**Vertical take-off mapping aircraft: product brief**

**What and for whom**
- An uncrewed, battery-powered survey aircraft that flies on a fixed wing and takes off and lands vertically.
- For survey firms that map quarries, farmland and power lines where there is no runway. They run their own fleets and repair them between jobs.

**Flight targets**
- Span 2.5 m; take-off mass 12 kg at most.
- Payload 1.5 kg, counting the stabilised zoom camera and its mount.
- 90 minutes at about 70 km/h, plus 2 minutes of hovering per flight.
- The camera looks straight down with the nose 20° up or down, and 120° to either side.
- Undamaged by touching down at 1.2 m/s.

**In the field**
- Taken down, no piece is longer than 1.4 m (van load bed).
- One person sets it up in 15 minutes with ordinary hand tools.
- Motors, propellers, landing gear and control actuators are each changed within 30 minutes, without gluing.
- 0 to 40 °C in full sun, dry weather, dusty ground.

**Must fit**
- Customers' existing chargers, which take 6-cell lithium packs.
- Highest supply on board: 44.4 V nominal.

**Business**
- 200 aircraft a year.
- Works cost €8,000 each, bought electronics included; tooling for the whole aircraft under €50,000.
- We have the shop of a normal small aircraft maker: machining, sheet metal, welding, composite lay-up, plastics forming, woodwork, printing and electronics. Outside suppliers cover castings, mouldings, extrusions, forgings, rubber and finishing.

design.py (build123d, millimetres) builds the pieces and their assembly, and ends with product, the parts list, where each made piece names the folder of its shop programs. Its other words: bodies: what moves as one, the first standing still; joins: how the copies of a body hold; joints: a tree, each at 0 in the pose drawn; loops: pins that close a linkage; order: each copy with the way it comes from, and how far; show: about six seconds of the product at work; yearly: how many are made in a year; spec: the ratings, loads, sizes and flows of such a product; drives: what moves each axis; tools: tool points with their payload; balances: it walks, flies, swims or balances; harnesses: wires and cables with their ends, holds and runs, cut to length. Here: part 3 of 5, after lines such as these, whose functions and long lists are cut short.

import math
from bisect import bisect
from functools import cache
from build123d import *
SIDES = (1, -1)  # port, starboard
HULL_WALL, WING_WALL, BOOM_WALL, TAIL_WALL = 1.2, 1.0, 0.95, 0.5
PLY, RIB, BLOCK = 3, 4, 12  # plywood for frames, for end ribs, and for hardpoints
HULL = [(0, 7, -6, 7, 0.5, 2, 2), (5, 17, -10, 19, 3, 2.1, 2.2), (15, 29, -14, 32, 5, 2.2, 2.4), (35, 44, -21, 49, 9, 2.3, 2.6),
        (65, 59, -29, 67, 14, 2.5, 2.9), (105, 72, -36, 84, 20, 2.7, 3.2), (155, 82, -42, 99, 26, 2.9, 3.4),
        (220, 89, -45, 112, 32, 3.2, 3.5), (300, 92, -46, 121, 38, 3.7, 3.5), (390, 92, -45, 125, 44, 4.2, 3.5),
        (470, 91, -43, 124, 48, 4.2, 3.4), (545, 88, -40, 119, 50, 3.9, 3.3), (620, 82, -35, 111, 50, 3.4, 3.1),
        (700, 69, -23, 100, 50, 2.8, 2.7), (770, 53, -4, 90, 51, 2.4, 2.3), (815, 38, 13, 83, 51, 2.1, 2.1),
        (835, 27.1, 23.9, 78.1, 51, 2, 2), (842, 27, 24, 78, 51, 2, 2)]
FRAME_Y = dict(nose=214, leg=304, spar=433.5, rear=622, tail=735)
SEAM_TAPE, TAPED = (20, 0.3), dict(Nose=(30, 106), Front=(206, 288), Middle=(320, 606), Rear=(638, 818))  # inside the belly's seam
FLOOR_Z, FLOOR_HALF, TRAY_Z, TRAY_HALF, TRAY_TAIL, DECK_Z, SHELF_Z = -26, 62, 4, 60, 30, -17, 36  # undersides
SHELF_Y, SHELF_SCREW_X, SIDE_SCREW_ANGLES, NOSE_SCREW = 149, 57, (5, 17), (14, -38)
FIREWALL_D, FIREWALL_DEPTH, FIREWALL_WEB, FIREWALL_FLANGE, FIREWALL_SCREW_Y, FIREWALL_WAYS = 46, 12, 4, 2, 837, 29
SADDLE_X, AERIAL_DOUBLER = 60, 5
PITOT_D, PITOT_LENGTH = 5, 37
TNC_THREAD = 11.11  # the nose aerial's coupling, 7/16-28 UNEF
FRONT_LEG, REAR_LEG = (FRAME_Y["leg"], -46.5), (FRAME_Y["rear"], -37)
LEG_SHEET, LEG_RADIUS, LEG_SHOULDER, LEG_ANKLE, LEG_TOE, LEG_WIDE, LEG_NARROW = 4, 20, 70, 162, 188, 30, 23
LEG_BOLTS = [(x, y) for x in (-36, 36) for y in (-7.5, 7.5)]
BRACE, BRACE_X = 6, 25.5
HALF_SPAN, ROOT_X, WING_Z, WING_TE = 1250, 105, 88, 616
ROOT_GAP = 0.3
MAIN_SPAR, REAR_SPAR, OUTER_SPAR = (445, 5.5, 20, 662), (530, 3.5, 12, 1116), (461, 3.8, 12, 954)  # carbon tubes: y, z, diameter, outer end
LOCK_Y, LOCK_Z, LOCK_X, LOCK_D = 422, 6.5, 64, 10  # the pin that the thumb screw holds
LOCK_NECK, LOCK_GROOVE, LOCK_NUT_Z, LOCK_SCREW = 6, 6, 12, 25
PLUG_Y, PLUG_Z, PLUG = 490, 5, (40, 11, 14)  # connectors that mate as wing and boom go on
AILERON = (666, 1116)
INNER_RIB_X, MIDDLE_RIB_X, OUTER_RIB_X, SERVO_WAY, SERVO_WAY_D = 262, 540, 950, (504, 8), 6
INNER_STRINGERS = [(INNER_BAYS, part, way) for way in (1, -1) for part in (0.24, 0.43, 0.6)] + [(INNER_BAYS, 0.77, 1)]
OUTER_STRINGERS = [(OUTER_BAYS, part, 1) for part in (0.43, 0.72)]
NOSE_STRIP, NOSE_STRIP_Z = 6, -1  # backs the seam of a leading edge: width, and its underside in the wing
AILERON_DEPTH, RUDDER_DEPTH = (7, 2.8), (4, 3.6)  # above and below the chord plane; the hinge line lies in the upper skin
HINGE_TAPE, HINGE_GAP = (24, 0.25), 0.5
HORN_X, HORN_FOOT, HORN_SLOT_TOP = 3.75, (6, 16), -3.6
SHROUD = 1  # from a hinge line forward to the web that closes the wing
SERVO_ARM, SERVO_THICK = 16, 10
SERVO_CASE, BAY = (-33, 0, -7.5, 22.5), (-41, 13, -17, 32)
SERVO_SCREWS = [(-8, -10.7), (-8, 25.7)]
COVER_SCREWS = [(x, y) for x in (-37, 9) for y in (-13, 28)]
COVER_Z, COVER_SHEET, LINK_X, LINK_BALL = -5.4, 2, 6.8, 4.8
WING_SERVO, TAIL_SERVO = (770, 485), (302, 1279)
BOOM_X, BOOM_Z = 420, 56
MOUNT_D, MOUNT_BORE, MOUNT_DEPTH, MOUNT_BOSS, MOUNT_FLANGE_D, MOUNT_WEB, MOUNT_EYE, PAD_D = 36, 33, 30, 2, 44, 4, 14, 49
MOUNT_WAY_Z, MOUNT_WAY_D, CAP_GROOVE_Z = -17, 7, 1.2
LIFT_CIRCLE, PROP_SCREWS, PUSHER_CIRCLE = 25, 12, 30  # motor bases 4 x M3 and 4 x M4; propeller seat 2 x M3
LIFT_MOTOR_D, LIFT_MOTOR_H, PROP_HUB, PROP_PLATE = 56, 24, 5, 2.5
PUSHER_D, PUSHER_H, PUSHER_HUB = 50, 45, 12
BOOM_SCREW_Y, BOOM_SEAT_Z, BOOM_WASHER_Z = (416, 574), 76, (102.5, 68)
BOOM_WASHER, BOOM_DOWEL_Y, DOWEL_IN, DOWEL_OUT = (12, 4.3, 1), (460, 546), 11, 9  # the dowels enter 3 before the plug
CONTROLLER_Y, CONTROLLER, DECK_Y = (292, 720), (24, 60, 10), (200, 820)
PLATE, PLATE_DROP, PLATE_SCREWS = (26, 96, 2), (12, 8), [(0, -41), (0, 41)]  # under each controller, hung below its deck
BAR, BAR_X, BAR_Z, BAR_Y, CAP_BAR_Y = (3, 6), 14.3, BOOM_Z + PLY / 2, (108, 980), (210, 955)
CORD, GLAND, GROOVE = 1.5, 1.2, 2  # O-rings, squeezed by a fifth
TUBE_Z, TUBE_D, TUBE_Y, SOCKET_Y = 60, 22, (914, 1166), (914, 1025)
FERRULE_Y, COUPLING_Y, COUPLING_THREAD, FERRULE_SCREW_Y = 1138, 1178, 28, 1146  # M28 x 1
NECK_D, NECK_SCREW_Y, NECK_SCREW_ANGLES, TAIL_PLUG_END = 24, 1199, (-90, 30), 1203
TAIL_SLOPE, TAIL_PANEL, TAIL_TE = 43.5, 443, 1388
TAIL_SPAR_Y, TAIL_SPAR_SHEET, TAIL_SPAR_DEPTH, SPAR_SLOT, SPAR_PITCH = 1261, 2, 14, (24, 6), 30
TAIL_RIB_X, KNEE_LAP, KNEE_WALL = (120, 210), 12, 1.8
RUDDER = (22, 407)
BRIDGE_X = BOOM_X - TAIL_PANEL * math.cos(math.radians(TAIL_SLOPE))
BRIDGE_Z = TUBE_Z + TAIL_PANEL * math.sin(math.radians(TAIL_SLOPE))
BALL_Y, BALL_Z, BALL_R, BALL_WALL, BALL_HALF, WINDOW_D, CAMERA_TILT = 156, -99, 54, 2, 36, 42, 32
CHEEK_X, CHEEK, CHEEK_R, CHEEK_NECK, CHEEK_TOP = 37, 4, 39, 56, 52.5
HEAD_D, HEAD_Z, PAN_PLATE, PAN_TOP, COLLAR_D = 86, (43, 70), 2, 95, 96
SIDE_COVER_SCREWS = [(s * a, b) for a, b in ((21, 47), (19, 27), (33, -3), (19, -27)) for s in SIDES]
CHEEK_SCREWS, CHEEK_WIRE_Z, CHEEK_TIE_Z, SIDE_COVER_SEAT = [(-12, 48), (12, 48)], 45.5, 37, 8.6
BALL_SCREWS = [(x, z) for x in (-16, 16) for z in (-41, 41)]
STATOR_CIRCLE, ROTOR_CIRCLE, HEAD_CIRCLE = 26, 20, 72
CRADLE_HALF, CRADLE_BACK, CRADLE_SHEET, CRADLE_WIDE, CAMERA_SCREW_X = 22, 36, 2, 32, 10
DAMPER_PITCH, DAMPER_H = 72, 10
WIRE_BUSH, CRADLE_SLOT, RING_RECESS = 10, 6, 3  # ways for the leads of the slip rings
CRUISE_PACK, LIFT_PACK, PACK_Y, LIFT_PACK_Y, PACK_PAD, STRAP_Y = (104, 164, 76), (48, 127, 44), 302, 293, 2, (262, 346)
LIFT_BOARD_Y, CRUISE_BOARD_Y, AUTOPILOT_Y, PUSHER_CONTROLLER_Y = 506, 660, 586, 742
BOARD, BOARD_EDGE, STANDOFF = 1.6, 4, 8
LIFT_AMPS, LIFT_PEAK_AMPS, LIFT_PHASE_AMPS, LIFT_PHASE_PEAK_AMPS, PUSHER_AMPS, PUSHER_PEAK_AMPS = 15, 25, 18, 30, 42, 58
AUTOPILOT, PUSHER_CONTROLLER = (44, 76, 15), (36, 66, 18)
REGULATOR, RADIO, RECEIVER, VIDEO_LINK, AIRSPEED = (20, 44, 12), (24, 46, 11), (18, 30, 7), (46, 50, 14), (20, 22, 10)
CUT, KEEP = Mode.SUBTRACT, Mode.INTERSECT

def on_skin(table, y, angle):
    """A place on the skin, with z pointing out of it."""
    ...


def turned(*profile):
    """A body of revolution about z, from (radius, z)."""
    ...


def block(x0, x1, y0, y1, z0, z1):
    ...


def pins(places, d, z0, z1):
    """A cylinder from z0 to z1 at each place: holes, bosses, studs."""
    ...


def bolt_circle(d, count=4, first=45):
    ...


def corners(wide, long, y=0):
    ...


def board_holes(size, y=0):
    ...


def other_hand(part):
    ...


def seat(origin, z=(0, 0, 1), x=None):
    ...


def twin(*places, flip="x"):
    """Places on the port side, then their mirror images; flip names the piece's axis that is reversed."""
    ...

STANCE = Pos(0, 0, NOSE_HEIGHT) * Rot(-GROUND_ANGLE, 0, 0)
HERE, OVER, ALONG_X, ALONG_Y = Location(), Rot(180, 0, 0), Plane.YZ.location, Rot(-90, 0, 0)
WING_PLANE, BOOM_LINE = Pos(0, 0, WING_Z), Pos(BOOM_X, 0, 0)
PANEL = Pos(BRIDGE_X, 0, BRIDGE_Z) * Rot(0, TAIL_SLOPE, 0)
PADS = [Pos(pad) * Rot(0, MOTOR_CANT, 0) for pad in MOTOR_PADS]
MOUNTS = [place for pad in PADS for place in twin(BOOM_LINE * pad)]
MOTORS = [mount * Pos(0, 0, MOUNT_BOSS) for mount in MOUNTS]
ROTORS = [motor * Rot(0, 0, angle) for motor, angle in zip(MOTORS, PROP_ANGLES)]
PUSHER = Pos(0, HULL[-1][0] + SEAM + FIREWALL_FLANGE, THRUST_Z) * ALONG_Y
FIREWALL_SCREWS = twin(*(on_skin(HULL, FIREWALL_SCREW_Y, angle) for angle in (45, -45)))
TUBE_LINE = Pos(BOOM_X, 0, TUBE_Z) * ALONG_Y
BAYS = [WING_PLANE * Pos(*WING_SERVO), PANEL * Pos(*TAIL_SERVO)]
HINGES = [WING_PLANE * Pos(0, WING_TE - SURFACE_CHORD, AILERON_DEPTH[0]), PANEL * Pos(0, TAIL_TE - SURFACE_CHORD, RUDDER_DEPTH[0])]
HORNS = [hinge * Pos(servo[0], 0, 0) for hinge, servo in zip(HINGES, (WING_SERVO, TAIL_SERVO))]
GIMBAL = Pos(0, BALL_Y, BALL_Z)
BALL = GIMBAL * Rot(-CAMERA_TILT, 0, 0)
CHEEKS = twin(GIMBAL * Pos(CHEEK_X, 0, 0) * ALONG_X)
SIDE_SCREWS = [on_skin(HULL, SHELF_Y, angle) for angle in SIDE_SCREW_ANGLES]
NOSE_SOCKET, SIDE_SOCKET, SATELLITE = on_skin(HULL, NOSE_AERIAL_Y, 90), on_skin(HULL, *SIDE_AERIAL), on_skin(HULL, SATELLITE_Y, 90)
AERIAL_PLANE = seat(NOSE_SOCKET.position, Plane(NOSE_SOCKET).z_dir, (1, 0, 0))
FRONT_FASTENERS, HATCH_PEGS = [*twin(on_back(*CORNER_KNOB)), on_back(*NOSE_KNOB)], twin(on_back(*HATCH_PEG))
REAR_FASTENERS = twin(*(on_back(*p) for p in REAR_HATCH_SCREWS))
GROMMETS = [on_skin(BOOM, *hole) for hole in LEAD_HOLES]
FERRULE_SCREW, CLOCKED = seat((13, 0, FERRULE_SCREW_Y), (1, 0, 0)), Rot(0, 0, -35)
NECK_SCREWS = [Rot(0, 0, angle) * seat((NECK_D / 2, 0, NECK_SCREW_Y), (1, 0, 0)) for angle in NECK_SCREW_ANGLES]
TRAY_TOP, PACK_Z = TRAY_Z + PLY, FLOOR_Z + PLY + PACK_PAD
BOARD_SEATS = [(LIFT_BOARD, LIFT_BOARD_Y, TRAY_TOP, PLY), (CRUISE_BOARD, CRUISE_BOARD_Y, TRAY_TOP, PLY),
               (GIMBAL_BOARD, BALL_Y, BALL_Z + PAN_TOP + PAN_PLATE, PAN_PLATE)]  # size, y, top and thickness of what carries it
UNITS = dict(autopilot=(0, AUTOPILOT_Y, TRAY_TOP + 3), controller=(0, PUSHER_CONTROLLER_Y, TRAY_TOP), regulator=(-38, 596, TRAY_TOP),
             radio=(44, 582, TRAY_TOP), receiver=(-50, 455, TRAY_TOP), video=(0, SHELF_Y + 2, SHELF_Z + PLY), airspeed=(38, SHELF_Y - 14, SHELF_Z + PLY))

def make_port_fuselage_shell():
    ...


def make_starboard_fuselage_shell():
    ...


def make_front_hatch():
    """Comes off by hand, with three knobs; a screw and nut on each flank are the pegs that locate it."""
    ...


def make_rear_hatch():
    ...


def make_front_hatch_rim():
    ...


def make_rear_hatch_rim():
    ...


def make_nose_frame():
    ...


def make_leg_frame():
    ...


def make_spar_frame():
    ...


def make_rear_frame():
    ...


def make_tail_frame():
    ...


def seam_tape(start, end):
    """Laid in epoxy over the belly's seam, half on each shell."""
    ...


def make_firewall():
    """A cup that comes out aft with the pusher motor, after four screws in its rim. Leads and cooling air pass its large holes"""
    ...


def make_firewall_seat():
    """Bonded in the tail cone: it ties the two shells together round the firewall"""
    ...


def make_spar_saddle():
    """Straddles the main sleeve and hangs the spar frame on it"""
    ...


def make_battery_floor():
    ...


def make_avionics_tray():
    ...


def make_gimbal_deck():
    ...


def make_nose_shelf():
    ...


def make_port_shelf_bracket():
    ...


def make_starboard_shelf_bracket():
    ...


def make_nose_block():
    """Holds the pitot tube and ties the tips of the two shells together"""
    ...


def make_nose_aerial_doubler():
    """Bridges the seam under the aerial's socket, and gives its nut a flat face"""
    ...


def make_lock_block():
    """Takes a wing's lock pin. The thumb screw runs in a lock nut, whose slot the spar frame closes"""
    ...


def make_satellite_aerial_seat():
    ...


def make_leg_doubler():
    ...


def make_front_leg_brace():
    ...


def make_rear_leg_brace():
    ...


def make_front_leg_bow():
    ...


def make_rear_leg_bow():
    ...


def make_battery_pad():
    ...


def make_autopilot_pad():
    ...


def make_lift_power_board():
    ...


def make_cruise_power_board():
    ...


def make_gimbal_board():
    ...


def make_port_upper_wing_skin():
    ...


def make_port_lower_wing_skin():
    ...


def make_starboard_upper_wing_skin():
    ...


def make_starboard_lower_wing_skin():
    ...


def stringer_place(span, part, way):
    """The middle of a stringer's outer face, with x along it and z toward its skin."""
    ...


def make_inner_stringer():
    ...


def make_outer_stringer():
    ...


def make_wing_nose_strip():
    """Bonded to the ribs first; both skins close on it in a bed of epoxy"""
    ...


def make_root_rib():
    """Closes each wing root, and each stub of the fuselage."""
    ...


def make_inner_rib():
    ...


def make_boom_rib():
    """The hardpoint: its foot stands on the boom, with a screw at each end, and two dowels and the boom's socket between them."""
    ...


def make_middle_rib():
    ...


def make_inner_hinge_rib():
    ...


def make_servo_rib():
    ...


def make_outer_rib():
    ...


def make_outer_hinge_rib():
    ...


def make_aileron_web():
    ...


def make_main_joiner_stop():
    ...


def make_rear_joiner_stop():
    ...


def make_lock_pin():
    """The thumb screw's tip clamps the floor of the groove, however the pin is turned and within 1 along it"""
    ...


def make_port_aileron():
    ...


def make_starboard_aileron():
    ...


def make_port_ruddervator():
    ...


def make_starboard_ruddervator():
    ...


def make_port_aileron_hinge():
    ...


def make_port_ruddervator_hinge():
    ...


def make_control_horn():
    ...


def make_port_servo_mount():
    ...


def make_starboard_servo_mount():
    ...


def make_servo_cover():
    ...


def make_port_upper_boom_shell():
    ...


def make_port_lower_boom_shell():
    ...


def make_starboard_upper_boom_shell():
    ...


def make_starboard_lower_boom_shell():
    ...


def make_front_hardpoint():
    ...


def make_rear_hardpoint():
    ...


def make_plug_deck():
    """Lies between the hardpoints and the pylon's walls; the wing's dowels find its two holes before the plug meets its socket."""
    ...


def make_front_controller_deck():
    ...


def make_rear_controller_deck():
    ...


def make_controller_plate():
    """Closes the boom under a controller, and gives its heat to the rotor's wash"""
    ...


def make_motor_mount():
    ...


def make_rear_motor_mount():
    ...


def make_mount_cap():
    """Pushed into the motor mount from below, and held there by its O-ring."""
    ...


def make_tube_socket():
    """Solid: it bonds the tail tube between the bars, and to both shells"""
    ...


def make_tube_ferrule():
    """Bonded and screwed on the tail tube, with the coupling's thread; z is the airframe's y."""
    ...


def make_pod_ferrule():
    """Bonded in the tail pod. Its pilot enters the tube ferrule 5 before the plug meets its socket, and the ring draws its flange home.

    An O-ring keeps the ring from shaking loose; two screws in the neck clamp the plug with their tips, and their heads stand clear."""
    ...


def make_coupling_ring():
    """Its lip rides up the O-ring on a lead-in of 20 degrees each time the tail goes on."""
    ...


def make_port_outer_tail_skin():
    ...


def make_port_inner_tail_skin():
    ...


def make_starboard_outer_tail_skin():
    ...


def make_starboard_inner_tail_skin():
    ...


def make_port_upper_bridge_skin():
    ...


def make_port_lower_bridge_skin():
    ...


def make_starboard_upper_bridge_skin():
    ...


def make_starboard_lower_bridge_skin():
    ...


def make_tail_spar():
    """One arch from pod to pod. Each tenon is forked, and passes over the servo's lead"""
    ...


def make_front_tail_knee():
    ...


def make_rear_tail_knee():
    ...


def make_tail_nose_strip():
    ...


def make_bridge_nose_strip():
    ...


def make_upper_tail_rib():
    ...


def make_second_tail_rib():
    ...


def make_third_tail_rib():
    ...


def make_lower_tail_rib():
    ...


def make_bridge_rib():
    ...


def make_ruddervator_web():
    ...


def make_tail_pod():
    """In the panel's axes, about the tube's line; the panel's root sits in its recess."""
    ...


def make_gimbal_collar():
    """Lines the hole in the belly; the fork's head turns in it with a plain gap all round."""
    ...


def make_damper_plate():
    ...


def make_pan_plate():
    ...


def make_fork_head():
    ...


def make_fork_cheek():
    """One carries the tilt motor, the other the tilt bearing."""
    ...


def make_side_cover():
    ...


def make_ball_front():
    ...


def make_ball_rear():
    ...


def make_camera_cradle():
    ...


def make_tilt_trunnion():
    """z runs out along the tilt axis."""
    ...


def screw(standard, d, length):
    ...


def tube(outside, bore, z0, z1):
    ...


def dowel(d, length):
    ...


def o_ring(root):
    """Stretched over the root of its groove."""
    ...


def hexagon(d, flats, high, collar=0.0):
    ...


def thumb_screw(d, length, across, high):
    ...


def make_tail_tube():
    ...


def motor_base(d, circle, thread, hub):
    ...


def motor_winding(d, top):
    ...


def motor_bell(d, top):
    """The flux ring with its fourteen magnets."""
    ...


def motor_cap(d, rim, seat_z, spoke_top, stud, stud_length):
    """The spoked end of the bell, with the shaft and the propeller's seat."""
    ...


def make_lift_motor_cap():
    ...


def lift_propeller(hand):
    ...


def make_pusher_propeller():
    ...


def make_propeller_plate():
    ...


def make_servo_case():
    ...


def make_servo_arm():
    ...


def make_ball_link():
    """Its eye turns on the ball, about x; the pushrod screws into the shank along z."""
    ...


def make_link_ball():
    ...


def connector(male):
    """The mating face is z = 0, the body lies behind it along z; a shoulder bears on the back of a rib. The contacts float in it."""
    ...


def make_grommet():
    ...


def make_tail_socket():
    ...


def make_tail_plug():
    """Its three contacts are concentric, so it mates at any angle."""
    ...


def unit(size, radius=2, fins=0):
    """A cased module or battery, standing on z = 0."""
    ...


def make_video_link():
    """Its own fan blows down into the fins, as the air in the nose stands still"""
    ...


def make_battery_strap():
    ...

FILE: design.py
def make_pitot_tube():
    r = PITOT_D / 2
    with BuildPart() as probe:
        add(turned((0.8, -PITOT_LENGTH), (1.6, -PITOT_LENGTH), (r, 3 - PITOT_LENGTH), (r, -4), (4.6, -2), (6.4, -0.3), (r, -0.3), (r, 34), (0.8, 34)))
        add(pins([Pos(0, 0, -22) * ALONG_X], 0.8, -3, 3), mode=CUT)  # static ports
        add(pins([Pos(0, 0, 30) * ALONG_X], 2, 0, 3), mode=CUT)
    return probe.part


def bulkhead_socket(thread, flange, coupling, length):
    return turned((0, -10), (thread / 2, -10), (thread / 2, 0), (flange / 2, 0), (flange / 2, 2.5), (coupling / 2, 2.5), (coupling / 2, length), (0, length))


def make_nose_aerial():
    return turned((0, 21), (6.5, 21), (6.5, 220), (5.5, 222), (0, 222))


def make_nose_aerial_plug():
    return turned((TNC_THREAD / 2, 2.5), (7.4, 2.5), (7.4, 14), (6, 15), (6, 21), (0, 21), (0, 11), (TNC_THREAD / 2, 11))


def make_side_aerial():
    """A hinged whip that hangs down and aft."""
    whip = Plane(SIDE_SOCKET).to_local_coords(Plane(SIDE_SOCKET).origin + Vector(-0.04, 0.45, -0.9))
    with BuildPart() as aerial:
        add(turned((3.175, 2.5), (5, 2.5), (5, 29), (4, 30), (0, 30), (0, 9), (3.175, 9)))
        add(seat((0, 0, 24), whip) * turned((0, 0), (4.4, 0), (4.4, 8), (5.4, 12), (5.4, 50), (3.6, 144), (2.5, 146), (0, 146)))
    return aerial.part


def make_satellite_aerial():
    return turned((0, 1.5), (22, 1.5), (24, 3), (24, 11), (22, 13.5), (0, 14.5))


def make_damper_stud():
    return turned((0, -6), (1.5, -6), (1.5, 0), (4.7, 0), (4.7, 1), (0, 1))


def gimbal_stator(d, back, face, boss):
    """Its back is screwed down; the encoder and the slip ring's fixed end sit in the boss behind it."""
    with BuildPart() as stator:
        add(turned((5.03, face), (d / 2, face), (d / 2, back), (6.8, back), (6.8, back + boss), (0, back + boss), (0, back + 1), (5.03, back + 1)))
        add(pins(bolt_circle(STATOR_CIRCLE), 2.5, back - 4.6, back), mode=CUT)
    return stator.part


def gimbal_rotor(d, front, face, back, circle):
    with BuildPart() as rotor:
        add(turned((4, front), (d / 2 - 1, front), (d / 2, front + 1), (d / 2, face - 0.5), (6, face - 0.5), (6, face - 0.04), (5, face - 0.04), (5, back),
                   (0, back), (0, front + RING_RECESS), (4, front + RING_RECESS)))
        add(pins(bolt_circle(circle), 2.5, front, front + 4.6), mode=CUT)
    return rotor.part


def make_zoom_camera():
    with BuildPart() as camera:
        add(block(-20, 20, -32, CRADLE_BACK, -22, 22))
        fillet(camera.edges().filter_by(Axis.Y), 3)
        add(pins([ALONG_Y], 35, -45, -30))
        add(pins([ALONG_Y], 30, -45, -43), mode=CUT)
        add(pins([Pos(s * CAMERA_SCREW_X, 0, 0) * ALONG_Y for s in SIDES], 3, CRADLE_BACK - 5, CRADLE_BACK), mode=CUT)
    return camera.part


# ---------------------------------------------------------------- assembly

def fitted(part, *places):
    return [STANCE * place * part for place in places or (HERE,)]


def spread(places, spots, z=0, turn=HERE):
    """The same pattern of spots at each place."""
    return [place * Pos(*spot, z) * turn for place in places for spot in spots]


def by_side(places, flip="x"):
    """Port and starboard of the first place, then of the next."""
    return [each for place in places for each in twin(place, flip=flip)]


EYES = [[(place * Pos(LINK_X, 0, -SERVO_ARM)).position for place in pair] for pair in zip(BAYS, HORNS)]
LINKS = [seat(a, b - a, Plane(bay).x_dir) for end in (1, -1) for bay, eyes in zip(BAYS, EYES) for a, b in [eyes[::end]]]
PUSHRODS = [round((b - a).length) - 14 for a, b in EYES]
STANDOFFS = [(Pos(x, y, z), thick) for size, middle, z, thick in BOARD_SEATS for x, y in board_holes(size, middle)]
PLATES = by_side([Pos(BOOM_X, y, BOOM_Z - PLY / 2 - drop) for y, drop in zip(CONTROLLER_Y, PLATE_DROP)])
DAMPERS = [Pos(x, y, DECK_Z + PLY) for x, y in corners(DAMPER_PITCH, DAMPER_PITCH, BALL_Y)]
LEGS = [Pos(0, *leg) for leg in (FRONT_LEG, REAR_LEG)]
SPAR_LINES = [Pos(0, y, WING_Z + z) * ALONG_X for y, z, _, _ in (MAIN_SPAR, REAR_SPAR, OUTER_SPAR)]
ROOT_PLUG = Pos(ROOT_X, PLUG_Y, WING_Z + PLUG_Z) * ALONG_X
BOOM_PLUG = Pos(BOOM_X, PLUG_Y, BOOM_SEAT_Z) * Rot(0, 0, 90)
LOCK = Pos(LOCK_X, LOCK_Y, WING_Z + LOCK_Z)
BOOM_SEATS = [Pos(BOOM_X, y, z) * turn for y, z, turn in zip(BOOM_SCREW_Y, BOOM_WASHER_Z, (HERE, OVER))]
BARS = spread(twin(BOOM_LINE), [(BAR_X, 0), (-BAR_X, 0)], BAR_Z)
BRIDGE, KNEES = Pos(0, 0, BRIDGE_Z), [PANEL, Pos(-BRIDGE_X, 0, BRIDGE_Z)]
NECKS = [TUBE_LINE, twin(TUBE_LINE)[1] * Rot(0, 0, 180 - sum(NECK_SCREW_ANGLES))]
TILT_AXES = [BALL * place for place in twin(ALONG_X)]
FORK_AXES = [GIMBAL * place for place in twin(ALONG_X)]
PAN_FACE, TILT_FACE, STUB_END, WASHER = 83, 31.5, ROOT_X - ROOT_GAP, 1.5
rib_at = lambda x: twin(Pos(x, 0, WING_Z))

if __name__ == "__main__":
    assembly = Compound(children=[
        *fitted(make_port_fuselage_shell()),  # Port fuselage shell
        *fitted(make_starboard_fuselage_shell()),  # Starboard fuselage shell
        *fitted(make_front_hatch()),  # Front hatch
        *fitted(make_rear_hatch()),  # Rear hatch
        *fitted(make_front_hatch_rim()),  # Front hatch rim
        *fitted(make_rear_hatch_rim()),  # Rear hatch rim
        *fitted(tube(4, 3, -4, 0), *(p * Pos(0, 0, -HULL_WALL - 1) for p in FRONT_FASTENERS + REAR_FASTENERS)),  # Hatch insert
        *fitted(screw("ISO7380", 3, 6), *HATCH_PEGS, *REAR_FASTENERS),  # Hatch screw
        *fitted(hexagon(3, 5.5, 2.4), *(p * Pos(0, 0, -HULL_WALL - 0.2) * OVER for p in HATCH_PEGS)),  # Peg nut
        *fitted(thumb_screw(3, 6, 10, 5), *FRONT_FASTENERS),  # Hatch knob
        *fitted(make_nose_frame(), Pos(0, FRAME_Y["nose"], 0)),  # Nose frame
        *fitted(make_leg_frame(), Pos(0, FRAME_Y["leg"], 0)),  # Leg frame
        *fitted(make_spar_frame(), Pos(0, FRAME_Y["spar"], 0)),  # Spar frame
        *fitted(make_rear_frame(), Pos(0, FRAME_Y["rear"], 0)),  # Rear frame
        *fitted(make_tail_frame(), Pos(0, FRAME_Y["tail"], 0)),  # Tail frame
        *fitted(make_firewall_seat()),  # Firewall seat
        *fitted(make_firewall(), PUSHER),  # Firewall
        *fitted(screw("ISO7380", 3, 8), *FIREWALL_SCREWS),  # Firewall screw
        *fitted(seam_tape(*TAPED["Nose"])),  # Nose seam tape
        *fitted(seam_tape(*TAPED["Front"])),  # Front seam tape
        *fitted(seam_tape(*TAPED["Middle"])),  # Middle seam tape
        *fitted(seam_tape(*TAPED["Rear"])),  # Rear seam tape
        *fitted(make_battery_floor(), Pos(0, 0, FLOOR_Z)),  # Battery floor
        *fitted(make_avionics_tray(), Pos(0, 0, TRAY_Z)),  # Avionics tray
        *fitted(make_gimbal_deck(), Pos(0, 0, DECK_Z)),  # Gimbal deck
        *fitted(make_nose_shelf(), Pos(0, 0, SHELF_Z)),  # Nose shelf
        *fitted(make_port_shelf_bracket()),  # Port shelf bracket
        *fitted(make_starboard_shelf_bracket()),  # Starboard shelf bracket
        *fitted(screw("TAPPING", 2.9, 9.5), *twin(*SIDE_SCREWS)),  # Side screw
        *fitted(screw("TAPPING", 2.9, 9.5), *twin(Pos(SHELF_SCREW_X, SHELF_Y, SHELF_Z + PLY))),  # Shelf screw
        *fitted(make_nose_block()),  # Nose block

        *fitted(screw("TAPPING", 2.2, 6.5), *twin(on_skin(HULL, *NOSE_SCREW))),  # Nose screw
        *fitted(make_pitot_tube(), ALONG_Y),  # Pitot tube
        *fitted(make_lock_block(), *twin(LOCK)),  # Lock block
        *fitted(hexagon(4, 7, 3.2, 1.8), *twin(LOCK * Pos(0, 0, LOCK_NUT_Z) * OVER * Rot(0, 0, 90))),  # Lock nut
        *fitted(thumb_screw(4, LOCK_SCREW, 12, 5), *twin(LOCK * Pos(0, 0, LOCK_NECK / 2 + LOCK_SCREW))),  # Wing thumb screw
        *fitted(tube(MAIN_SPAR[2], MAIN_SPAR[2] - 2, -STUB_END, STUB_END), SPAR_LINES[0]),  # Main sleeve
        *fitted(make_spar_saddle(), *twin(Pos(SADDLE_X, MAIN_SPAR[0], WING_Z + MAIN_SPAR[1]))),  # Spar saddle
        *fitted(tube(REAR_SPAR[2], REAR_SPAR[2] - 2, -STUB_END, STUB_END), SPAR_LINES[1]),  # Rear sleeve
        *fitted(tube(MAIN_SPAR[2] - 2.1, 15, -BOOM_X - 20, BOOM_X + 20), SPAR_LINES[0]),  # Main joiner
        *fitted(tube(REAR_SPAR[2] - 2.1, 8, -INNER_RIB_X - 20, INNER_RIB_X + 20), SPAR_LINES[1]),  # Rear joiner
        *fitted(make_main_joiner_stop(), *twin(SPAR_LINES[0] * Pos(0, 0, BOOM_X + 20))),  # Main joiner stop
        *fitted(make_rear_joiner_stop(), *twin(SPAR_LINES[1] * Pos(0, 0, INNER_RIB_X + 20))),  # Rear joiner stop
        *fitted(make_leg_doubler(), *LEGS),  # Leg doubler
        *fitted(make_front_leg_brace(), *twin(*(LEGS[0] * Pos(BRACE_X, 0, BLOCK) * Rot(0, 0, turn) for turn in (0, 180)))),  # Front leg brace
        *fitted(make_rear_leg_brace(), *twin(*(LEGS[1] * Pos(BRACE_X, 0, BLOCK) * Rot(0, 0, turn) for turn in (0, 180)))),  # Rear leg brace
        *fitted(make_front_leg_bow(), LEGS[0]),  # Front leg bow
        *fitted(make_rear_leg_bow(), LEGS[1]),  # Rear leg bow
        *fitted(screw("ISO7380", 4, 16), *spread(LEGS, LEG_BOLTS, -LEG_SHEET, OVER)),  # Leg screw
        *fitted(turned((2, 1), (5, 1), (5, 0), (3.2, 0), (3.2, -8), (2, -8)), *spread(LEGS, LEG_BOLTS, BLOCK)),  # Leg nut

        *fitted(unit(CRUISE_PACK, 6), Pos(0, PACK_Y, PACK_Z)),  # Cruise battery
        *fitted(unit(LIFT_PACK, 4), *twin(Pos(LIFT_PACK[0] / 2 + 0.5, LIFT_PACK_Y, PACK_Z + CRUISE_PACK[2]))),  # Lift battery
        *fitted(make_battery_pad(), Pos(0, PACK_Y, FLOOR_Z + PLY)),  # Battery pad
        *fitted(make_battery_strap(), *(Pos(0, y, 0) for y in STRAP_Y)),  # Battery strap
        *fitted(make_lift_power_board(), Pos(0, LIFT_BOARD_Y, TRAY_TOP + STANDOFF)),  # Lift power board
        *fitted(make_cruise_power_board(), Pos(0, CRUISE_BOARD_Y, TRAY_TOP + STANDOFF)),  # Cruise power board
        *fitted(make_gimbal_board(), GIMBAL * Pos(0, 0, PAN_TOP + PAN_PLATE + STANDOFF)),  # Gimbal board
        *fitted(hexagon(3, 5.5, STANDOFF), *(p for p, _ in STANDOFFS), *spread(PLATES[2:], PLATE_SCREWS)),  # Standoff
        *fitted(screw("ISO7380", 3, 6), *(p * Pos(0, 0, -thick) * OVER for p, thick in STANDOFFS)),  # Standoff screw
        *fitted(screw("ISO7380", 3, 5), *(p * Pos(0, 0, STANDOFF + BOARD) for p, _ in STANDOFFS)),  # Board screw
        *fitted(make_autopilot_pad(), Pos(0, AUTOPILOT_Y, TRAY_TOP)),  # Autopilot pad
        *fitted(unit(AUTOPILOT), Pos(UNITS["autopilot"])),  # Autopilot
        *fitted(unit(PUSHER_CONTROLLER, fins=8), Pos(UNITS["controller"])),  # Pusher controller
        *fitted(unit(REGULATOR, fins=4), Pos(UNITS["regulator"])),  # Servo regulator
        *fitted(unit(RADIO), Pos(UNITS["radio"])),  # Telemetry radio
        *fitted(unit(RECEIVER), Pos(UNITS["receiver"])),  # Pilot receiver
        *fitted(make_video_link(), Pos(UNITS["video"])),  # Video link
        *fitted(unit(AIRSPEED), Pos(UNITS["airspeed"])),  # Airspeed sensor
        *fitted(bulkhead_socket(9.5, 15, TNC_THREAD, 10), NOSE_SOCKET),  # Nose aerial socket
        *fitted(make_nose_aerial_doubler(), AERIAL_PLANE),  # Nose aerial doubler
        *fitted(tube(15, 9.6, 0, WASHER), NOSE_SOCKET * Pos(0, 0, -AERIAL_DOUBLER - WASHER)),  # Nose socket washer
        *fitted(hexagon(9.5, 12.7, 2.5), NOSE_SOCKET * Pos(0, 0, 0.25 - AERIAL_DOUBLER - WASHER) * OVER),  # Nose socket nut
        *fitted(make_nose_aerial_plug(), NOSE_SOCKET),  # Nose aerial plug
        *fitted(make_nose_aerial(), NOSE_SOCKET),  # Nose aerial
        *fitted(bulkhead_socket(6.35, 10, 6.35, 8), SIDE_SOCKET),  # Side aerial socket
        *fitted(tube(10, 6.4, 0, WASHER), SIDE_SOCKET * Pos(0, 0, 0.1 - HULL_WALL - WASHER)),  # Side socket washer
        *fitted(hexagon(6.35, 8, 2), SIDE_SOCKET * Pos(0, 0, 0.25 - HULL_WALL - WASHER) * OVER),  # Side socket nut
        *fitted(make_side_aerial(), SIDE_SOCKET),  # Side aerial
        *fitted(make_satellite_aerial_seat()),  # Satellite aerial seat
        *fitted(make_satellite_aerial(), SATELLITE),  # Satellite aerial

        *fitted(motor_base(PUSHER_D, PUSHER_CIRCLE, 4, 35), PUSHER),  # Pusher motor base
        *fitted(motor_winding(PUSHER_D, 31), PUSHER),  # Pusher motor winding
        *fitted(motor_bell(PUSHER_D, 33), PUSHER),  # Pusher motor bell
        *fitted(motor_cap(PUSHER_D, 33, PUSHER_H, 40.05, 8, 24), PUSHER),  # Pusher motor cap
        *fitted(screw("ISO7380", 4, 8), *spread([PUSHER], bolt_circle(PUSHER_CIRCLE), -FIREWALL_WEB, OVER)),  # Pusher screw
        *fitted(make_pusher_propeller(), PUSHER * Pos(0, 0, PUSHER_H) * Rot(0, 0, 90)),  # Pusher propeller
        *fitted(tube(16, 8.4, 0, 1.6), PUSHER * Pos(0, 0, PUSHER_H + PUSHER_HUB)),  # Pusher washer
        *fitted(hexagon(8, 13, 6.8, 2.4), PUSHER * Pos(0, 0, PUSHER_H + PUSHER_HUB + 1.6)),  # Pusher nut

        *fitted(make_port_upper_wing_skin(), WING_PLANE),  # Port upper wing skin
        *fitted(make_port_lower_wing_skin(), WING_PLANE),  # Port lower wing skin
        *fitted(make_starboard_upper_wing_skin(), WING_PLANE),  # Starboard upper wing skin
        *fitted(make_starboard_lower_wing_skin(), WING_PLANE),  # Starboard lower wing skin
        *fitted(tube(MAIN_SPAR[2], MAIN_SPAR[2] - 2, ROOT_X, MAIN_SPAR[3]), *twin(SPAR_LINES[0])),  # Main spar
        *fitted(tube(REAR_SPAR[2], REAR_SPAR[2] - 2, ROOT_X, REAR_SPAR[3]), *twin(SPAR_LINES[1])),  # Rear spar
        *fitted(tube(OUTER_SPAR[2], OUTER_SPAR[2] - 2, MIDDLE_RIB_X + 2, OUTER_SPAR[3]), *twin(SPAR_LINES[2])),  # Outer spar
        *fitted(make_inner_stringer(), *twin(*(WING_PLANE * stringer_place(*line) for line in INNER_STRINGERS))),  # Inner stringer
        *fitted(make_outer_stringer(), *twin(*(WING_PLANE * stringer_place(*line) for line in OUTER_STRINGERS))),  # Outer stringer
        *fitted(make_wing_nose_strip(), *twin(WING_PLANE * Pos(0, 0, NOSE_STRIP_Z + RIB / 2), flip="z")),  # Wing nose strip
        *fitted(make_root_rib(), *rib_at(ROOT_X + RIB / 2), *rib_at(STUB_END - RIB / 2)),  # Root rib
        *fitted(make_inner_rib(), *rib_at(INNER_RIB_X)),  # Inner rib
        *fitted(make_boom_rib(), *rib_at(BOOM_X)),  # Boom rib
        *fitted(make_middle_rib(), *rib_at(MIDDLE_RIB_X)),  # Middle rib
        *fitted(make_inner_hinge_rib(), *rib_at(AILERON[0] - RIB / 2)),  # Inner hinge rib
        *fitted(make_servo_rib(), *rib_at(WING_SERVO[0] + BAY[1] + PLY / 2)),  # Servo rib
        *fitted(make_outer_rib(), *rib_at(OUTER_RIB_X)),  # Outer rib
        *fitted(make_outer_hinge_rib(), *rib_at(AILERON[1] + RIB / 2)),  # Outer hinge rib
        *fitted(make_aileron_web(), *twin(HINGES[0] * Pos(0, -SHROUD - PLY / 2, -AILERON_DEPTH[0]), flip="y")),  # Aileron web
        *fitted(make_lock_pin(), *twin(LOCK * ALONG_X)),  # Lock pin
        *fitted(connector(True), *twin(ROOT_PLUG), *twin(BOOM_PLUG * OVER)),  # Module plug
        *fitted(connector(False), *twin(ROOT_PLUG * Pos(0, 0, -ROOT_GAP) * OVER), *twin(BOOM_PLUG)),  # Module socket
        *fitted(make_port_aileron(), HINGES[0]),  # Port aileron
        *fitted(make_starboard_aileron(), HINGES[0]),  # Starboard aileron
        *fitted(make_port_ruddervator(), HINGES[1]),  # Port ruddervator
        *fitted(make_starboard_ruddervator(), twin(HINGES[1])[1]),  # Starboard ruddervator
        *fitted(make_port_aileron_hinge(), HINGES[0]),  # Port aileron hinge
        *fitted(other_hand(make_port_aileron_hinge()), HINGES[0]),  # Starboard aileron hinge
        *fitted(make_port_ruddervator_hinge(), HINGES[1]),  # Port ruddervator hinge
        *fitted(other_hand(make_port_ruddervator_hinge()), twin(HINGES[1])[1]),  # Starboard ruddervator hinge
        *fitted(make_control_horn(), *by_side([horn * Pos(HORN_X, 0, 0) for horn in HORNS])),  # Control horn
        *fitted(make_port_servo_mount(), *BAYS),  # Port servo mount
        *fitted(make_starboard_servo_mount(), *twin(*BAYS)[2:]),  # Starboard servo mount
        *fitted(make_servo_case(), *by_side(BAYS, "z")),  # Servo case
        *fitted(make_servo_arm(), *by_side(BAYS, "y")),  # Servo arm
        *fitted(screw("TAPPING", 2.2, 6.5), *by_side([bay * Pos(*spot, -0.75) * OVER for spot in SERVO_SCREWS for bay in BAYS])),  # Servo screw
        *fitted(make_servo_cover(), *by_side([bay * Pos(0, 0, COVER_Z - COVER_SHEET / 2) for bay in BAYS], "z")),  # Servo cover
        *fitted(screw("TAPPING", 2.2, 6.5), *by_side([bay * Pos(*spot, COVER_Z - COVER_SHEET) * OVER for spot in COVER_SCREWS for bay in BAYS])),  # Cover screw
        *fitted(make_ball_link(), *by_side(LINKS)),  # Ball link
        *fitted(make_link_ball(), *by_side(LINKS)),  # Link ball
        *fitted(screw("ISO4762", 2, 6), *by_side([link * ALONG_X * Pos(0, 0, 1.8) for link in LINKS])),  # Link screw
        *fitted(turned((0, 0), (1, 0), (1, -PUSHRODS[0]), (0, -PUSHRODS[0])), *twin(LINKS[0] * Pos(0, 0, 7) * OVER)),  # Aileron pushrod
        *fitted(turned((0, 0), (1, 0), (1, -PUSHRODS[1]), (0, -PUSHRODS[1])), *twin(LINKS[1] * Pos(0, 0, 7) * OVER)),  # Ruddervator pushrod

        *fitted(make_port_upper_boom_shell(), BOOM_LINE),  # Port upper boom shell
        *fitted(make_port_lower_boom_shell(), BOOM_LINE),  # Port lower boom shell
        *fitted(make_starboard_upper_boom_shell(), twin(BOOM_LINE)[1]),  # Starboard upper boom shell
        *fitted(make_starboard_lower_boom_shell(), twin(BOOM_LINE)[1]),  # Starboard lower boom shell
        *fitted(make_front_hardpoint(), *twin(Pos(BOOM_X, BOOM_SCREW_Y[0], 0))),  # Front hardpoint
        *fitted(make_rear_hardpoint(), *twin(Pos(BOOM_X, BOOM_SCREW_Y[1], 0))),  # Rear hardpoint
        *fitted(tube(6.4, 4, 0, 8), *twin(Pos(BOOM_X, BOOM_SCREW_Y[0], BOOM_SEAT_Z) * OVER), *twin(Pos(BOOM_X, BOOM_SCREW_Y[1], BOOM_SEAT_Z))),  # Potted nut
        *fitted(tube(*BOOM_WASHER[:2], 0, BOOM_WASHER[2]), *by_side(BOOM_SEATS)),  # Boom washer
        *fitted(dowel(4, DOWEL_IN + DOWEL_OUT), *twin(*(Pos(BOOM_X, y, BOOM_SEAT_Z - DOWEL_OUT) for y in BOOM_DOWEL_Y))),  # Boom dowel
        *fitted(screw("ISO4762", 4, 35), *twin(BOOM_SEATS[0] * Pos(0, 0, BOOM_WASHER[2]))),  # Front boom screw
        *fitted(screw("ISO4762", 4, 20), *twin(BOOM_SEATS[1] * Pos(0, 0, BOOM_WASHER[2]))),  # Rear boom screw
        *fitted(make_plug_deck(), *twin(Pos(BOOM_X, 0, BOOM_SEAT_Z - RIB))),  # Plug deck
        *fitted(make_front_controller_deck(), *twin(Pos(BOOM_X, 0, BOOM_Z))),  # Front controller deck
        *fitted(make_rear_controller_deck(), *twin(Pos(BOOM_X, 0, BOOM_Z))),  # Rear controller deck
        *fitted(block(-BAR[0] / 2, BAR[0] / 2, *BAR_Y, 0, BAR[1]), *BARS),  # Boom bar
        *fitted(block(-BAR[0] / 2, BAR[0] / 2, *CAP_BAR_Y, BAR[1], 2 * BAR[1]), *BARS),  # Boom cap bar
        *fitted(unit(CONTROLLER), *PLATES),  # Lift controller
        *fitted(make_controller_plate(), *PLATES),  # Controller plate
        *fitted(hexagon(3, 5.5, PLATE_DROP[0]), *spread(PLATES[:2], PLATE_SCREWS)),  # Long standoff
        *fitted(screw("ISO7380", 3, 6), *spread(PLATES, PLATE_SCREWS, -PLATE[2], OVER)),  # Plate screw
        *fitted(screw("ISO7380", 3, 6), *spread(by_side([Pos(BOOM_X, y) for y in CONTROLLER_Y]), PLATE_SCREWS, BOOM_Z + PLY / 2)),  # Deck screw
        *fitted(make_grommet(), *by_side([BOOM_LINE * p for p in GROMMETS])),  # Grommet
        *fitted(make_motor_mount(), *twin(BOOM_LINE * PADS[0], flip="y")),  # Motor mount
        *fitted(make_rear_motor_mount(), *twin(BOOM_LINE * PADS[1], flip="y")),  # Rear motor mount
        *fitted(make_mount_cap(), *(mount * Pos(0, 0, -MOUNT_DEPTH - 0.1) for mount in MOUNTS)),  # Mount cap
        *fitted(o_ring(MOUNT_BORE - 2 * GLAND), *(mount * Pos(0, 0, CAP_GROOVE_Z + GROOVE / 2 - MOUNT_DEPTH - 0.1) for mount in MOUNTS)),  # Cap O-ring
        *fitted(motor_base(LIFT_MOTOR_D, LIFT_CIRCLE, 3, 18.45), *MOTORS),  # Lift motor base
        *fitted(motor_winding(LIFT_MOTOR_D, 14), *MOTORS),  # Lift motor winding
        *fitted(motor_bell(LIFT_MOTOR_D, 14.5), *ROTORS),  # Lift motor bell
        *fitted(make_lift_motor_cap(), *ROTORS),  # Lift motor cap
        *fitted(screw("ISO4762", 3, 8), *spread(MOTORS, bolt_circle(LIFT_CIRCLE), -MOUNT_WEB, OVER)),  # Motor screw
        *fitted(lift_propeller(1), *spread(ROTORS[1:3], [(0, 0)], LIFT_MOTOR_H)),  # Left-turning propeller
        *fitted(lift_propeller(-1), *spread(ROTORS[::3], [(0, 0)], LIFT_MOTOR_H)),  # Right-turning propeller
        *fitted(make_propeller_plate(), *spread(ROTORS, [(0, 0)], LIFT_MOTOR_H + PROP_HUB)),  # Propeller plate
        *fitted(screw("ISO7380", 3, 12), *spread(ROTORS, bolt_circle(PROP_SCREWS, 2, 0), LIFT_MOTOR_H + PROP_HUB + PROP_PLATE)),  # Propeller screw
        *fitted(make_tube_socket(), *twin(BOOM_LINE)),  # Tube socket
        *fitted(make_tail_tube(), *twin(TUBE_LINE * CLOCKED, flip="y")),  # Tail tube
        *fitted(make_tube_ferrule(), *twin(TUBE_LINE * CLOCKED, flip="y")),  # Tube ferrule
        *fitted(screw("ISO7380", 3, 4), *twin(TUBE_LINE * CLOCKED * FERRULE_SCREW)),  # Ferrule screw
        *fitted(make_tail_socket(), *twin(TUBE_LINE)),  # Tail socket

        *fitted(make_port_outer_tail_skin(), PANEL),  # Port outer tail skin
        *fitted(make_port_inner_tail_skin(), PANEL),  # Port inner tail skin
        *fitted(make_starboard_outer_tail_skin(), twin(PANEL)[1]),  # Starboard outer tail skin
        *fitted(make_starboard_inner_tail_skin(), twin(PANEL)[1]),  # Starboard inner tail skin
        *fitted(make_port_upper_bridge_skin(), BRIDGE),  # Port upper bridge skin
        *fitted(make_port_lower_bridge_skin(), BRIDGE),  # Port lower bridge skin
        *fitted(make_starboard_upper_bridge_skin(), BRIDGE),  # Starboard upper bridge skin
        *fitted(make_starboard_lower_bridge_skin(), BRIDGE),  # Starboard lower bridge skin
        *fitted(make_tail_spar(), Pos(0, TAIL_SPAR_Y, 0)),  # Tail spar
        *fitted(make_front_tail_knee(), *KNEES),  # Front tail knee
        *fitted(make_rear_tail_knee(), *KNEES),  # Rear tail knee
        *fitted(make_tail_nose_strip(), *twin(PANEL, flip="z")),  # Tail nose strip
        *fitted(make_bridge_nose_strip(), BRIDGE),  # Bridge nose strip
        *fitted(make_upper_tail_rib(), *twin(PANEL * Pos(RUDDER[0] - RIB / 2, 0, 0))),  # Upper tail rib
        *fitted(make_second_tail_rib(), *twin(PANEL * Pos(TAIL_RIB_X[0], 0, 0))),  # Second tail rib
        *fitted(make_third_tail_rib(), *twin(PANEL * Pos(TAIL_RIB_X[1], 0, 0))),  # Third tail rib
        *fitted(make_lower_tail_rib(), *twin(PANEL * Pos(RUDDER[1] + RIB / 2, 0, 0))),  # Lower tail rib
        *fitted(make_bridge_rib(), *twin(Pos(RIB / 2, 0, BRIDGE_Z))),  # Bridge rib
        *fitted(make_ruddervator_web(), *twin(HINGES[1] * Pos(0, -SHROUD - PLY / 2, -RUDDER_DEPTH[0]), flip="y")),  # Ruddervator web
        *fitted(make_tail_pod(), *twin(PANEL * Pos(TAIL_PANEL, 0, 0), flip="z")),  # Tail pod
        *fitted(make_pod_ferrule(), *NECKS),  # Pod ferrule
        *fitted(screw("ISO7380", 2.5, 6), *(neck * place for neck in NECKS for place in NECK_SCREWS)),  # Neck screw
        *fitted(make_coupling_ring(), *twin(TUBE_LINE)),  # Coupling ring
        *fitted(o_ring(22), *twin(TUBE_LINE * Pos(0, 0, COUPLING_Y + 4.6))),  # Coupling O-ring
        *fitted(make_tail_plug(), *twin(TUBE_LINE)),  # Tail plug

        *fitted(make_gimbal_collar(), GIMBAL),  # Gimbal collar
        *fitted(make_damper_stud(), *DAMPERS, *(p * Pos(0, 0, DAMPER_H) * OVER for p in DAMPERS)),  # Damper stud
        *fitted(turned((0, 1), (5, 1), (4.2, DAMPER_H / 2), (5, DAMPER_H - 1), (0, DAMPER_H - 1)), *DAMPERS),  # Damper rubber
        *fitted(hexagon(3, 5.5, 2.4), *(p * Pos(0, 0, -PLY) * OVER for p in DAMPERS), *(p * Pos(0, 0, DAMPER_H + PAN_PLATE) for p in DAMPERS)),  # Damper nut
        *fitted(make_damper_plate(), GIMBAL * Pos(0, 0, PAN_TOP)),  # Damper plate
        *fitted(gimbal_stator(42, PAN_TOP, PAN_FACE, 3), GIMBAL),  # Pan motor stator
        *fitted(gimbal_rotor(42, HEAD_Z[1] + PAN_PLATE, PAN_FACE, PAN_TOP, STATOR_CIRCLE), GIMBAL),  # Pan motor rotor
        *fitted(screw("ISO7380", 2.5, 6), *spread([GIMBAL], bolt_circle(STATOR_CIRCLE), PAN_TOP + PAN_PLATE)),  # Pan stator screw
        *fitted(screw("ISO7380", 2.5, 6), *spread([GIMBAL], bolt_circle(STATOR_CIRCLE), HEAD_Z[1], OVER)),  # Pan rotor screw
        *fitted(make_pan_plate(), GIMBAL * Pos(0, 0, HEAD_Z[1])),  # Pan plate
        *fitted(screw("TAPPING", 2.9, 9.5), *spread([GIMBAL], bolt_circle(HEAD_CIRCLE), HEAD_Z[1] + PAN_PLATE)),  # Head screw
        *fitted(make_fork_head(), GIMBAL),  # Fork head
        *fitted(tube(4, 3, -4, 0), *spread(CHEEKS, CHEEK_SCREWS)),  # Head insert
        *fitted(make_fork_cheek(), *CHEEKS),  # Fork cheek
        *fitted(screw("ISO7380", 3, 8), *spread(CHEEKS, CHEEK_SCREWS, CHEEK)),  # Cheek screw
        *fitted(make_side_cover(), *spread(CHEEKS, [(0, 0)], CHEEK)),  # Side cover
        *fitted(screw("ISO7380", 2.5, 12), *spread(CHEEKS, SIDE_COVER_SCREWS, CHEEK + SIDE_COVER_SEAT)),  # Side cover screw
        *fitted(gimbal_stator(35, CHEEK_X, TILT_FACE, 7), FORK_AXES[0]),  # Tilt motor stator
        *fitted(gimbal_rotor(35, CRADLE_HALF + CRADLE_SHEET, TILT_FACE, CHEEK_X, ROTOR_CIRCLE), TILT_AXES[0]),  # Tilt motor rotor
        *fitted(screw("ISO7380", 2.5, 8), *spread(CHEEKS[:1], bolt_circle(STATOR_CIRCLE), CHEEK)),  # Tilt stator screw
        *fitted(screw("ISO7380", 2.5, 6), *spread(TILT_AXES, bolt_circle(ROTOR_CIRCLE), CRADLE_HALF, OVER)),  # Cradle screw
        *fitted(turned((7.6, -0.8), (9.75, -0.8), (9.75, 0), (9, 0), (9, 3.2), (7.6, 3.2)), CHEEKS[1]),  # Tilt bearing outer ring
        *fitted(tube(15.1, 12, -0.8, 3.2), CHEEKS[1]),  # Tilt bearing inner ring
        *fitted(make_tilt_trunnion(), TILT_AXES[1]),  # Tilt trunnion
        *fitted(make_camera_cradle(), BALL),  # Camera cradle
        *fitted(turned((4, -1), (7, -1), (7, 0), (WIRE_BUSH / 2, 0), (WIRE_BUSH / 2, 1.8), (4, 1.8)), GIMBAL * Pos(0, 0, HEAD_Z[1])),  # Wire bush
        *fitted(make_zoom_camera(), BALL),  # Zoom camera
        *fitted(screw("ISO4762", 3, 12), *(BALL * Pos(s * CAMERA_SCREW_X, CRADLE_BACK + 8, 0) * ALONG_Y for s in SIDES)),  # Camera screw
        *fitted(make_ball_rear(), BALL),  # Ball rear
        *fitted(make_ball_front(), BALL),  # Ball front
        *fitted(screw("TAPPING", 2.2, 9.5), *(BALL * Pos(x, -3, z) * ALONG_Y * OVER for x, z in BALL_SCREWS)),  # Shell screw
        *fitted(turned((0, -49.5), (WINDOW_D / 2, -49.5), (WINDOW_D / 2, -48), (0, -48)), BALL * ALONG_Y),  # Camera window
    ])


# ---------------------------------------------------------------- what it is made of

WHITE, BLACK, ANODISED, CARBON, DARK_STEEL = "white paint", "black plastic", "black anodised", "#1c1c1e plastic", "blackened steel"
HANDS = ("Port", "Starboard")
PITCH = {2: 0.4, 2.5: 0.45, 3: 0.5, 4: 0.7, 8: 1.25, 6.35: 0.706, 9.5: 0.794, TNC_THREAD: 0.907, COUPLING_THREAD: 1}


def made(material, finish, *names, **more):
    return {name: {"folder": name.lower().replace(" ", "_"), "material": material, "finish": finish, **more} for name in names}


def handed(*names):
    return [f"{hand} {name}" for name in names for hand in HANDS]


def bought(what, material, finish, grams, *threads):
    return {"bought": what, "material": material, "finish": finish, "grams": grams, **({"threads": list(threads)} if threads else {})}


def standard(what, finish, *names):
    return {name: {"bought": what, "finish": finish} for name in names}


def threads(places, d, z0, z1, male=False):
    places = [place if isinstance(place, Location) else Pos(*place) for place in places]
    return [{"male": male, "d": d, "pitch": PITCH[d], "from": list((p * Pos(0, 0, z0)).position), "to": list((p * Pos(0, 0, z1)).position)} for p in places]


def carbon_tube(outside, bore, length):
    return bought(f"roll-wrapped carbon fibre tube {outside:g} x {bore:g} x {length:.0f}", "carbon fibre", CARBON, round(1.55e-3 * math.pi / 4 * (outside ** 2 - bore ** 2) * length))

def carbon_bar(span):
    length = span[1] - span[0]
    return bought(f"pultruded carbon fibre bar {BAR[1]} x {BAR[0]} x {length}", "carbon fibre", CARBON, round(1.55e-3 * BAR[0] * BAR[1] * length))


def woven_tape(kind, size, span, finish):
    length = span[1] - span[0]
    return bought(f"woven {kind} tape {size[0]} x {size[1]} x {length}", "fabric", finish, round(1.5e-3 * size[0] * size[1] * length, 1))


LIFT_MOTOR = "brushless outrunner motor 5008, 260 KV, 12S, 30 A, on two shielded ball bearings"
PUSHER_MOTOR = "brushless outrunner motor 4120, 500 KV, 6S, 70 A, on two shielded ball bearings"
SERVO = "digital wing servo 30 x 10 x 33, metal gears 300:1, 7.4 V, 0.8 N m, with aluminium arm"
PAN_MOTOR = "brushless gimbal motor 3506, 12 V, with ball bearings, magnetic encoder and an 18-way slip ring in its hollow shaft"
TILT_MOTOR = "brushless gimbal motor 2804, 12 V, with ball bearings, magnetic encoder and a 12-way slip ring in its hollow shaft"
DAMPER, BEARING, ROD_AERIAL = "rubber buffer mount 10 x 10 M3, two studs 6 mm", "flanged ball bearing F6701ZZ 12 x 18 x 4", "rod aerial 1.4 GHz, TNC plug"
TNC, SMA = "TNC bulkhead socket, coupling 7/16-28, panel thread 3/8-32", "SMA bulkhead socket 1/4-36"

PIECES = {
    **made("PC", WHITE, *handed("fuselage shell", "upper wing skin", "lower wing skin", "upper boom shell", "lower boom shell", "outer tail skin", "inner tail skin"),
           "Front hatch", "Rear hatch", *handed("upper bridge skin", "lower bridge skin")),
    **made("plywood", "plywood", "Nose frame", "Leg frame", "Spar frame", "Rear frame", "Tail frame", "Battery floor", "Avionics tray", "Gimbal deck",
           "Nose shelf", "Root rib", "Inner rib", "Boom rib", "Middle rib", "Inner hinge rib", "Servo rib", "Outer rib", "Outer hinge rib", "Aileron web",
           "Front hardpoint", "Rear hardpoint", "Plug deck", "Front controller deck", "Rear controller deck", "Upper tail rib", "Second tail rib",
           "Third tail rib", "Lower tail rib", "Bridge rib", "Ruddervator web", "Spar saddle", "Front leg brace", "Rear leg brace", "Wing nose strip", "Tail nose strip",
           "Bridge nose strip"),
    **made("spruce", "spruce", "Inner stringer", "Outer stringer"),
    **made("plywood", WHITE, "Leg doubler"),
    **made("cedar", WHITE, *handed("aileron", "ruddervator")),
    **made("ASA", "dark grey plastic", "Front hatch rim", "Rear hatch rim", "Nose block", "Nose aerial doubler", *handed("shelf bracket", "servo mount"), "Firewall seat"),
    **made("ASA", "white plastic", "Lock block", "Satellite aerial seat", "Tube socket", "Gimbal collar", "Servo cover", "Front tail knee", "Rear tail knee"),
    **made("ASA", WHITE, "Tail pod", "Fork head", "Side cover", "Ball front", "Ball rear"),
    **made("acetal (POM)", "white plastic", "Mount cap"),
    **made("foam", "black foam", "Battery pad", "Autopilot pad", "Main joiner stop", "Rear joiner stop"),
    **made("FR4", "green", "Lift power board", "Cruise power board", "Gimbal board"),
    **made("aluminium 7075-T6", WHITE, "Front leg bow", "Rear leg bow"),
    **made("aluminium 7075-T6", ANODISED, "Tail spar"),
    **made("aluminium 5052-H32", ANODISED, "Camera cradle", "Damper plate", "Pan plate"),
    **made("aluminium 5052-H32", WHITE, "Controller plate"),
    **made("aluminium 6061-T6", WHITE, "Fork cheek"),
    **made("aluminium 6061-T6", "aluminium", "Lock pin", "Tilt trunnion"),
    **made("aluminium 6061-T6", ANODISED, "Motor mount", "Rear motor mount", "Firewall", "Pod ferrule", "Control horn"),
    **made("aluminium 6061-T6", ANODISED, "Tube ferrule", threads=threads([HERE], COUPLING_THREAD, COUPLING_Y - 5, COUPLING_Y - 17, True)),
    **made("aluminium 6061-T6", ANODISED, "Coupling ring", threads=threads([HERE], COUPLING_THREAD, COUPLING_Y - 22, COUPLING_Y - 2)),

    "Main sleeve": carbon_tube(MAIN_SPAR[2], MAIN_SPAR[2] - 2, 2 * STUB_END),
    "Rear sleeve": carbon_tube(REAR_SPAR[2], REAR_SPAR[2] - 2, 2 * STUB_END),
    "Main joiner": carbon_tube(MAIN_SPAR[2] - 2.1, 15, 2 * BOOM_X + 40),
    "Rear joiner": carbon_tube(REAR_SPAR[2] - 2.1, 8, 2 * INNER_RIB_X + 40),
    "Main spar": carbon_tube(MAIN_SPAR[2], MAIN_SPAR[2] - 2, MAIN_SPAR[3] - ROOT_X),
    "Rear spar": carbon_tube(REAR_SPAR[2], REAR_SPAR[2] - 2, REAR_SPAR[3] - ROOT_X),
    "Outer spar": carbon_tube(OUTER_SPAR[2], OUTER_SPAR[2] - 2, OUTER_SPAR[3] - MIDDLE_RIB_X - 2),
    "Tail tube": carbon_tube(TUBE_D, TUBE_D - 2, TUBE_Y[1] - TUBE_Y[0]),
    "Boom bar": carbon_bar(BAR_Y),
    "Boom cap bar": carbon_bar(CAP_BAR_Y),
    **{f"{name} seam tape": woven_tape("glass fibre", SEAM_TAPE, span, "white fabric") for name, span in TAPED.items()},
    **{f"{hand} {name} hinge": woven_tape("aramid hinge", HINGE_TAPE, span, WHITE) for hand in HANDS for name, span in (("aileron", AILERON), ("ruddervator", RUDDER))},
    "Lift motor base": bought(LIFT_MOTOR, "aluminium", ANODISED, 36, *threads(bolt_circle(LIFT_CIRCLE), 3, 0, 4.5)),
    "Lift motor winding": bought(LIFT_MOTOR, "copper", "copper", 72),
    "Lift motor bell": bought(LIFT_MOTOR, "steel", "black paint", 34),
    "Lift motor cap": bought(LIFT_MOTOR, "aluminium", "aluminium", 22, *threads(bolt_circle(PROP_SCREWS, 2, 0), 3, LIFT_MOTOR_H, LIFT_MOTOR_H - 5.5)),
    "Pusher motor base": bought(PUSHER_MOTOR, "aluminium", ANODISED, 42, *threads(bolt_circle(PUSHER_CIRCLE), 4, 0, 4.5)),
    "Pusher motor winding": bought(PUSHER_MOTOR, "copper", "copper", 150),
    "Pusher motor bell": bought(PUSHER_MOTOR, "steel", "black paint", 82),
    "Pusher motor cap": bought(PUSHER_MOTOR, "aluminium", "aluminium", 32, *threads([HERE], 8, PUSHER_H + 24, PUSHER_H + 10, True)),
    "Left-turning propeller": bought("carbon propeller 16 x 5.5, CCW", "carbon fibre", "#55565e plastic", 27),
    "Right-turning propeller": bought("carbon propeller 16 x 5.5, CW", "carbon fibre", "#55565e plastic", 27),
    "Propeller plate": bought("propeller clamp plate 20, holes at 12", "aluminium", "aluminium", 1.9),
    "Pusher propeller": bought("lacquered wooden pusher propeller 15 x 8", "beech", "grey paint", 32),
    "Lift controller": bought(f"brushless speed controller 60 A, 12S, with active braking and a phase current limit set to {LIFT_PHASE_PEAK_AMPS} A", "aluminium", ANODISED, 38),
    "Pusher controller": bought(f"brushless speed controller 120 A, 6S, with active braking and a phase current limit set to {PUSHER_PEAK_AMPS} A", "aluminium", ANODISED, 90),
    "Servo case": bought(SERVO, "aluminium", "#b02020 paint", 26),
    "Servo arm": bought(SERVO, "aluminium", ANODISED, 2, *threads([Pos(0, 0, -SERVO_ARM) * ALONG_X], 2, 5, 2.5)),
    "Ball link": bought("ball link M2", "PA6", BLACK, 0.25, *threads([HERE], 2, 14, 6)),
    "Link ball": bought("ball link M2", "brass", "brass", 0.35),
    "Cruise battery": bought("lithium-ion battery pack 6S 21.6 V 30 Ah, with 80 A protection board and thermistor, XT90-S anti-spark lead", "plastic", "#2a56a8 plastic", 2550),
    "Lift battery": bought("lithium-polymer battery pack 6S 22.2 V 3.3 Ah 45C, with balance lead and thermistor, AS150U anti-spark lead", "plastic", "#303036 plastic", 455),
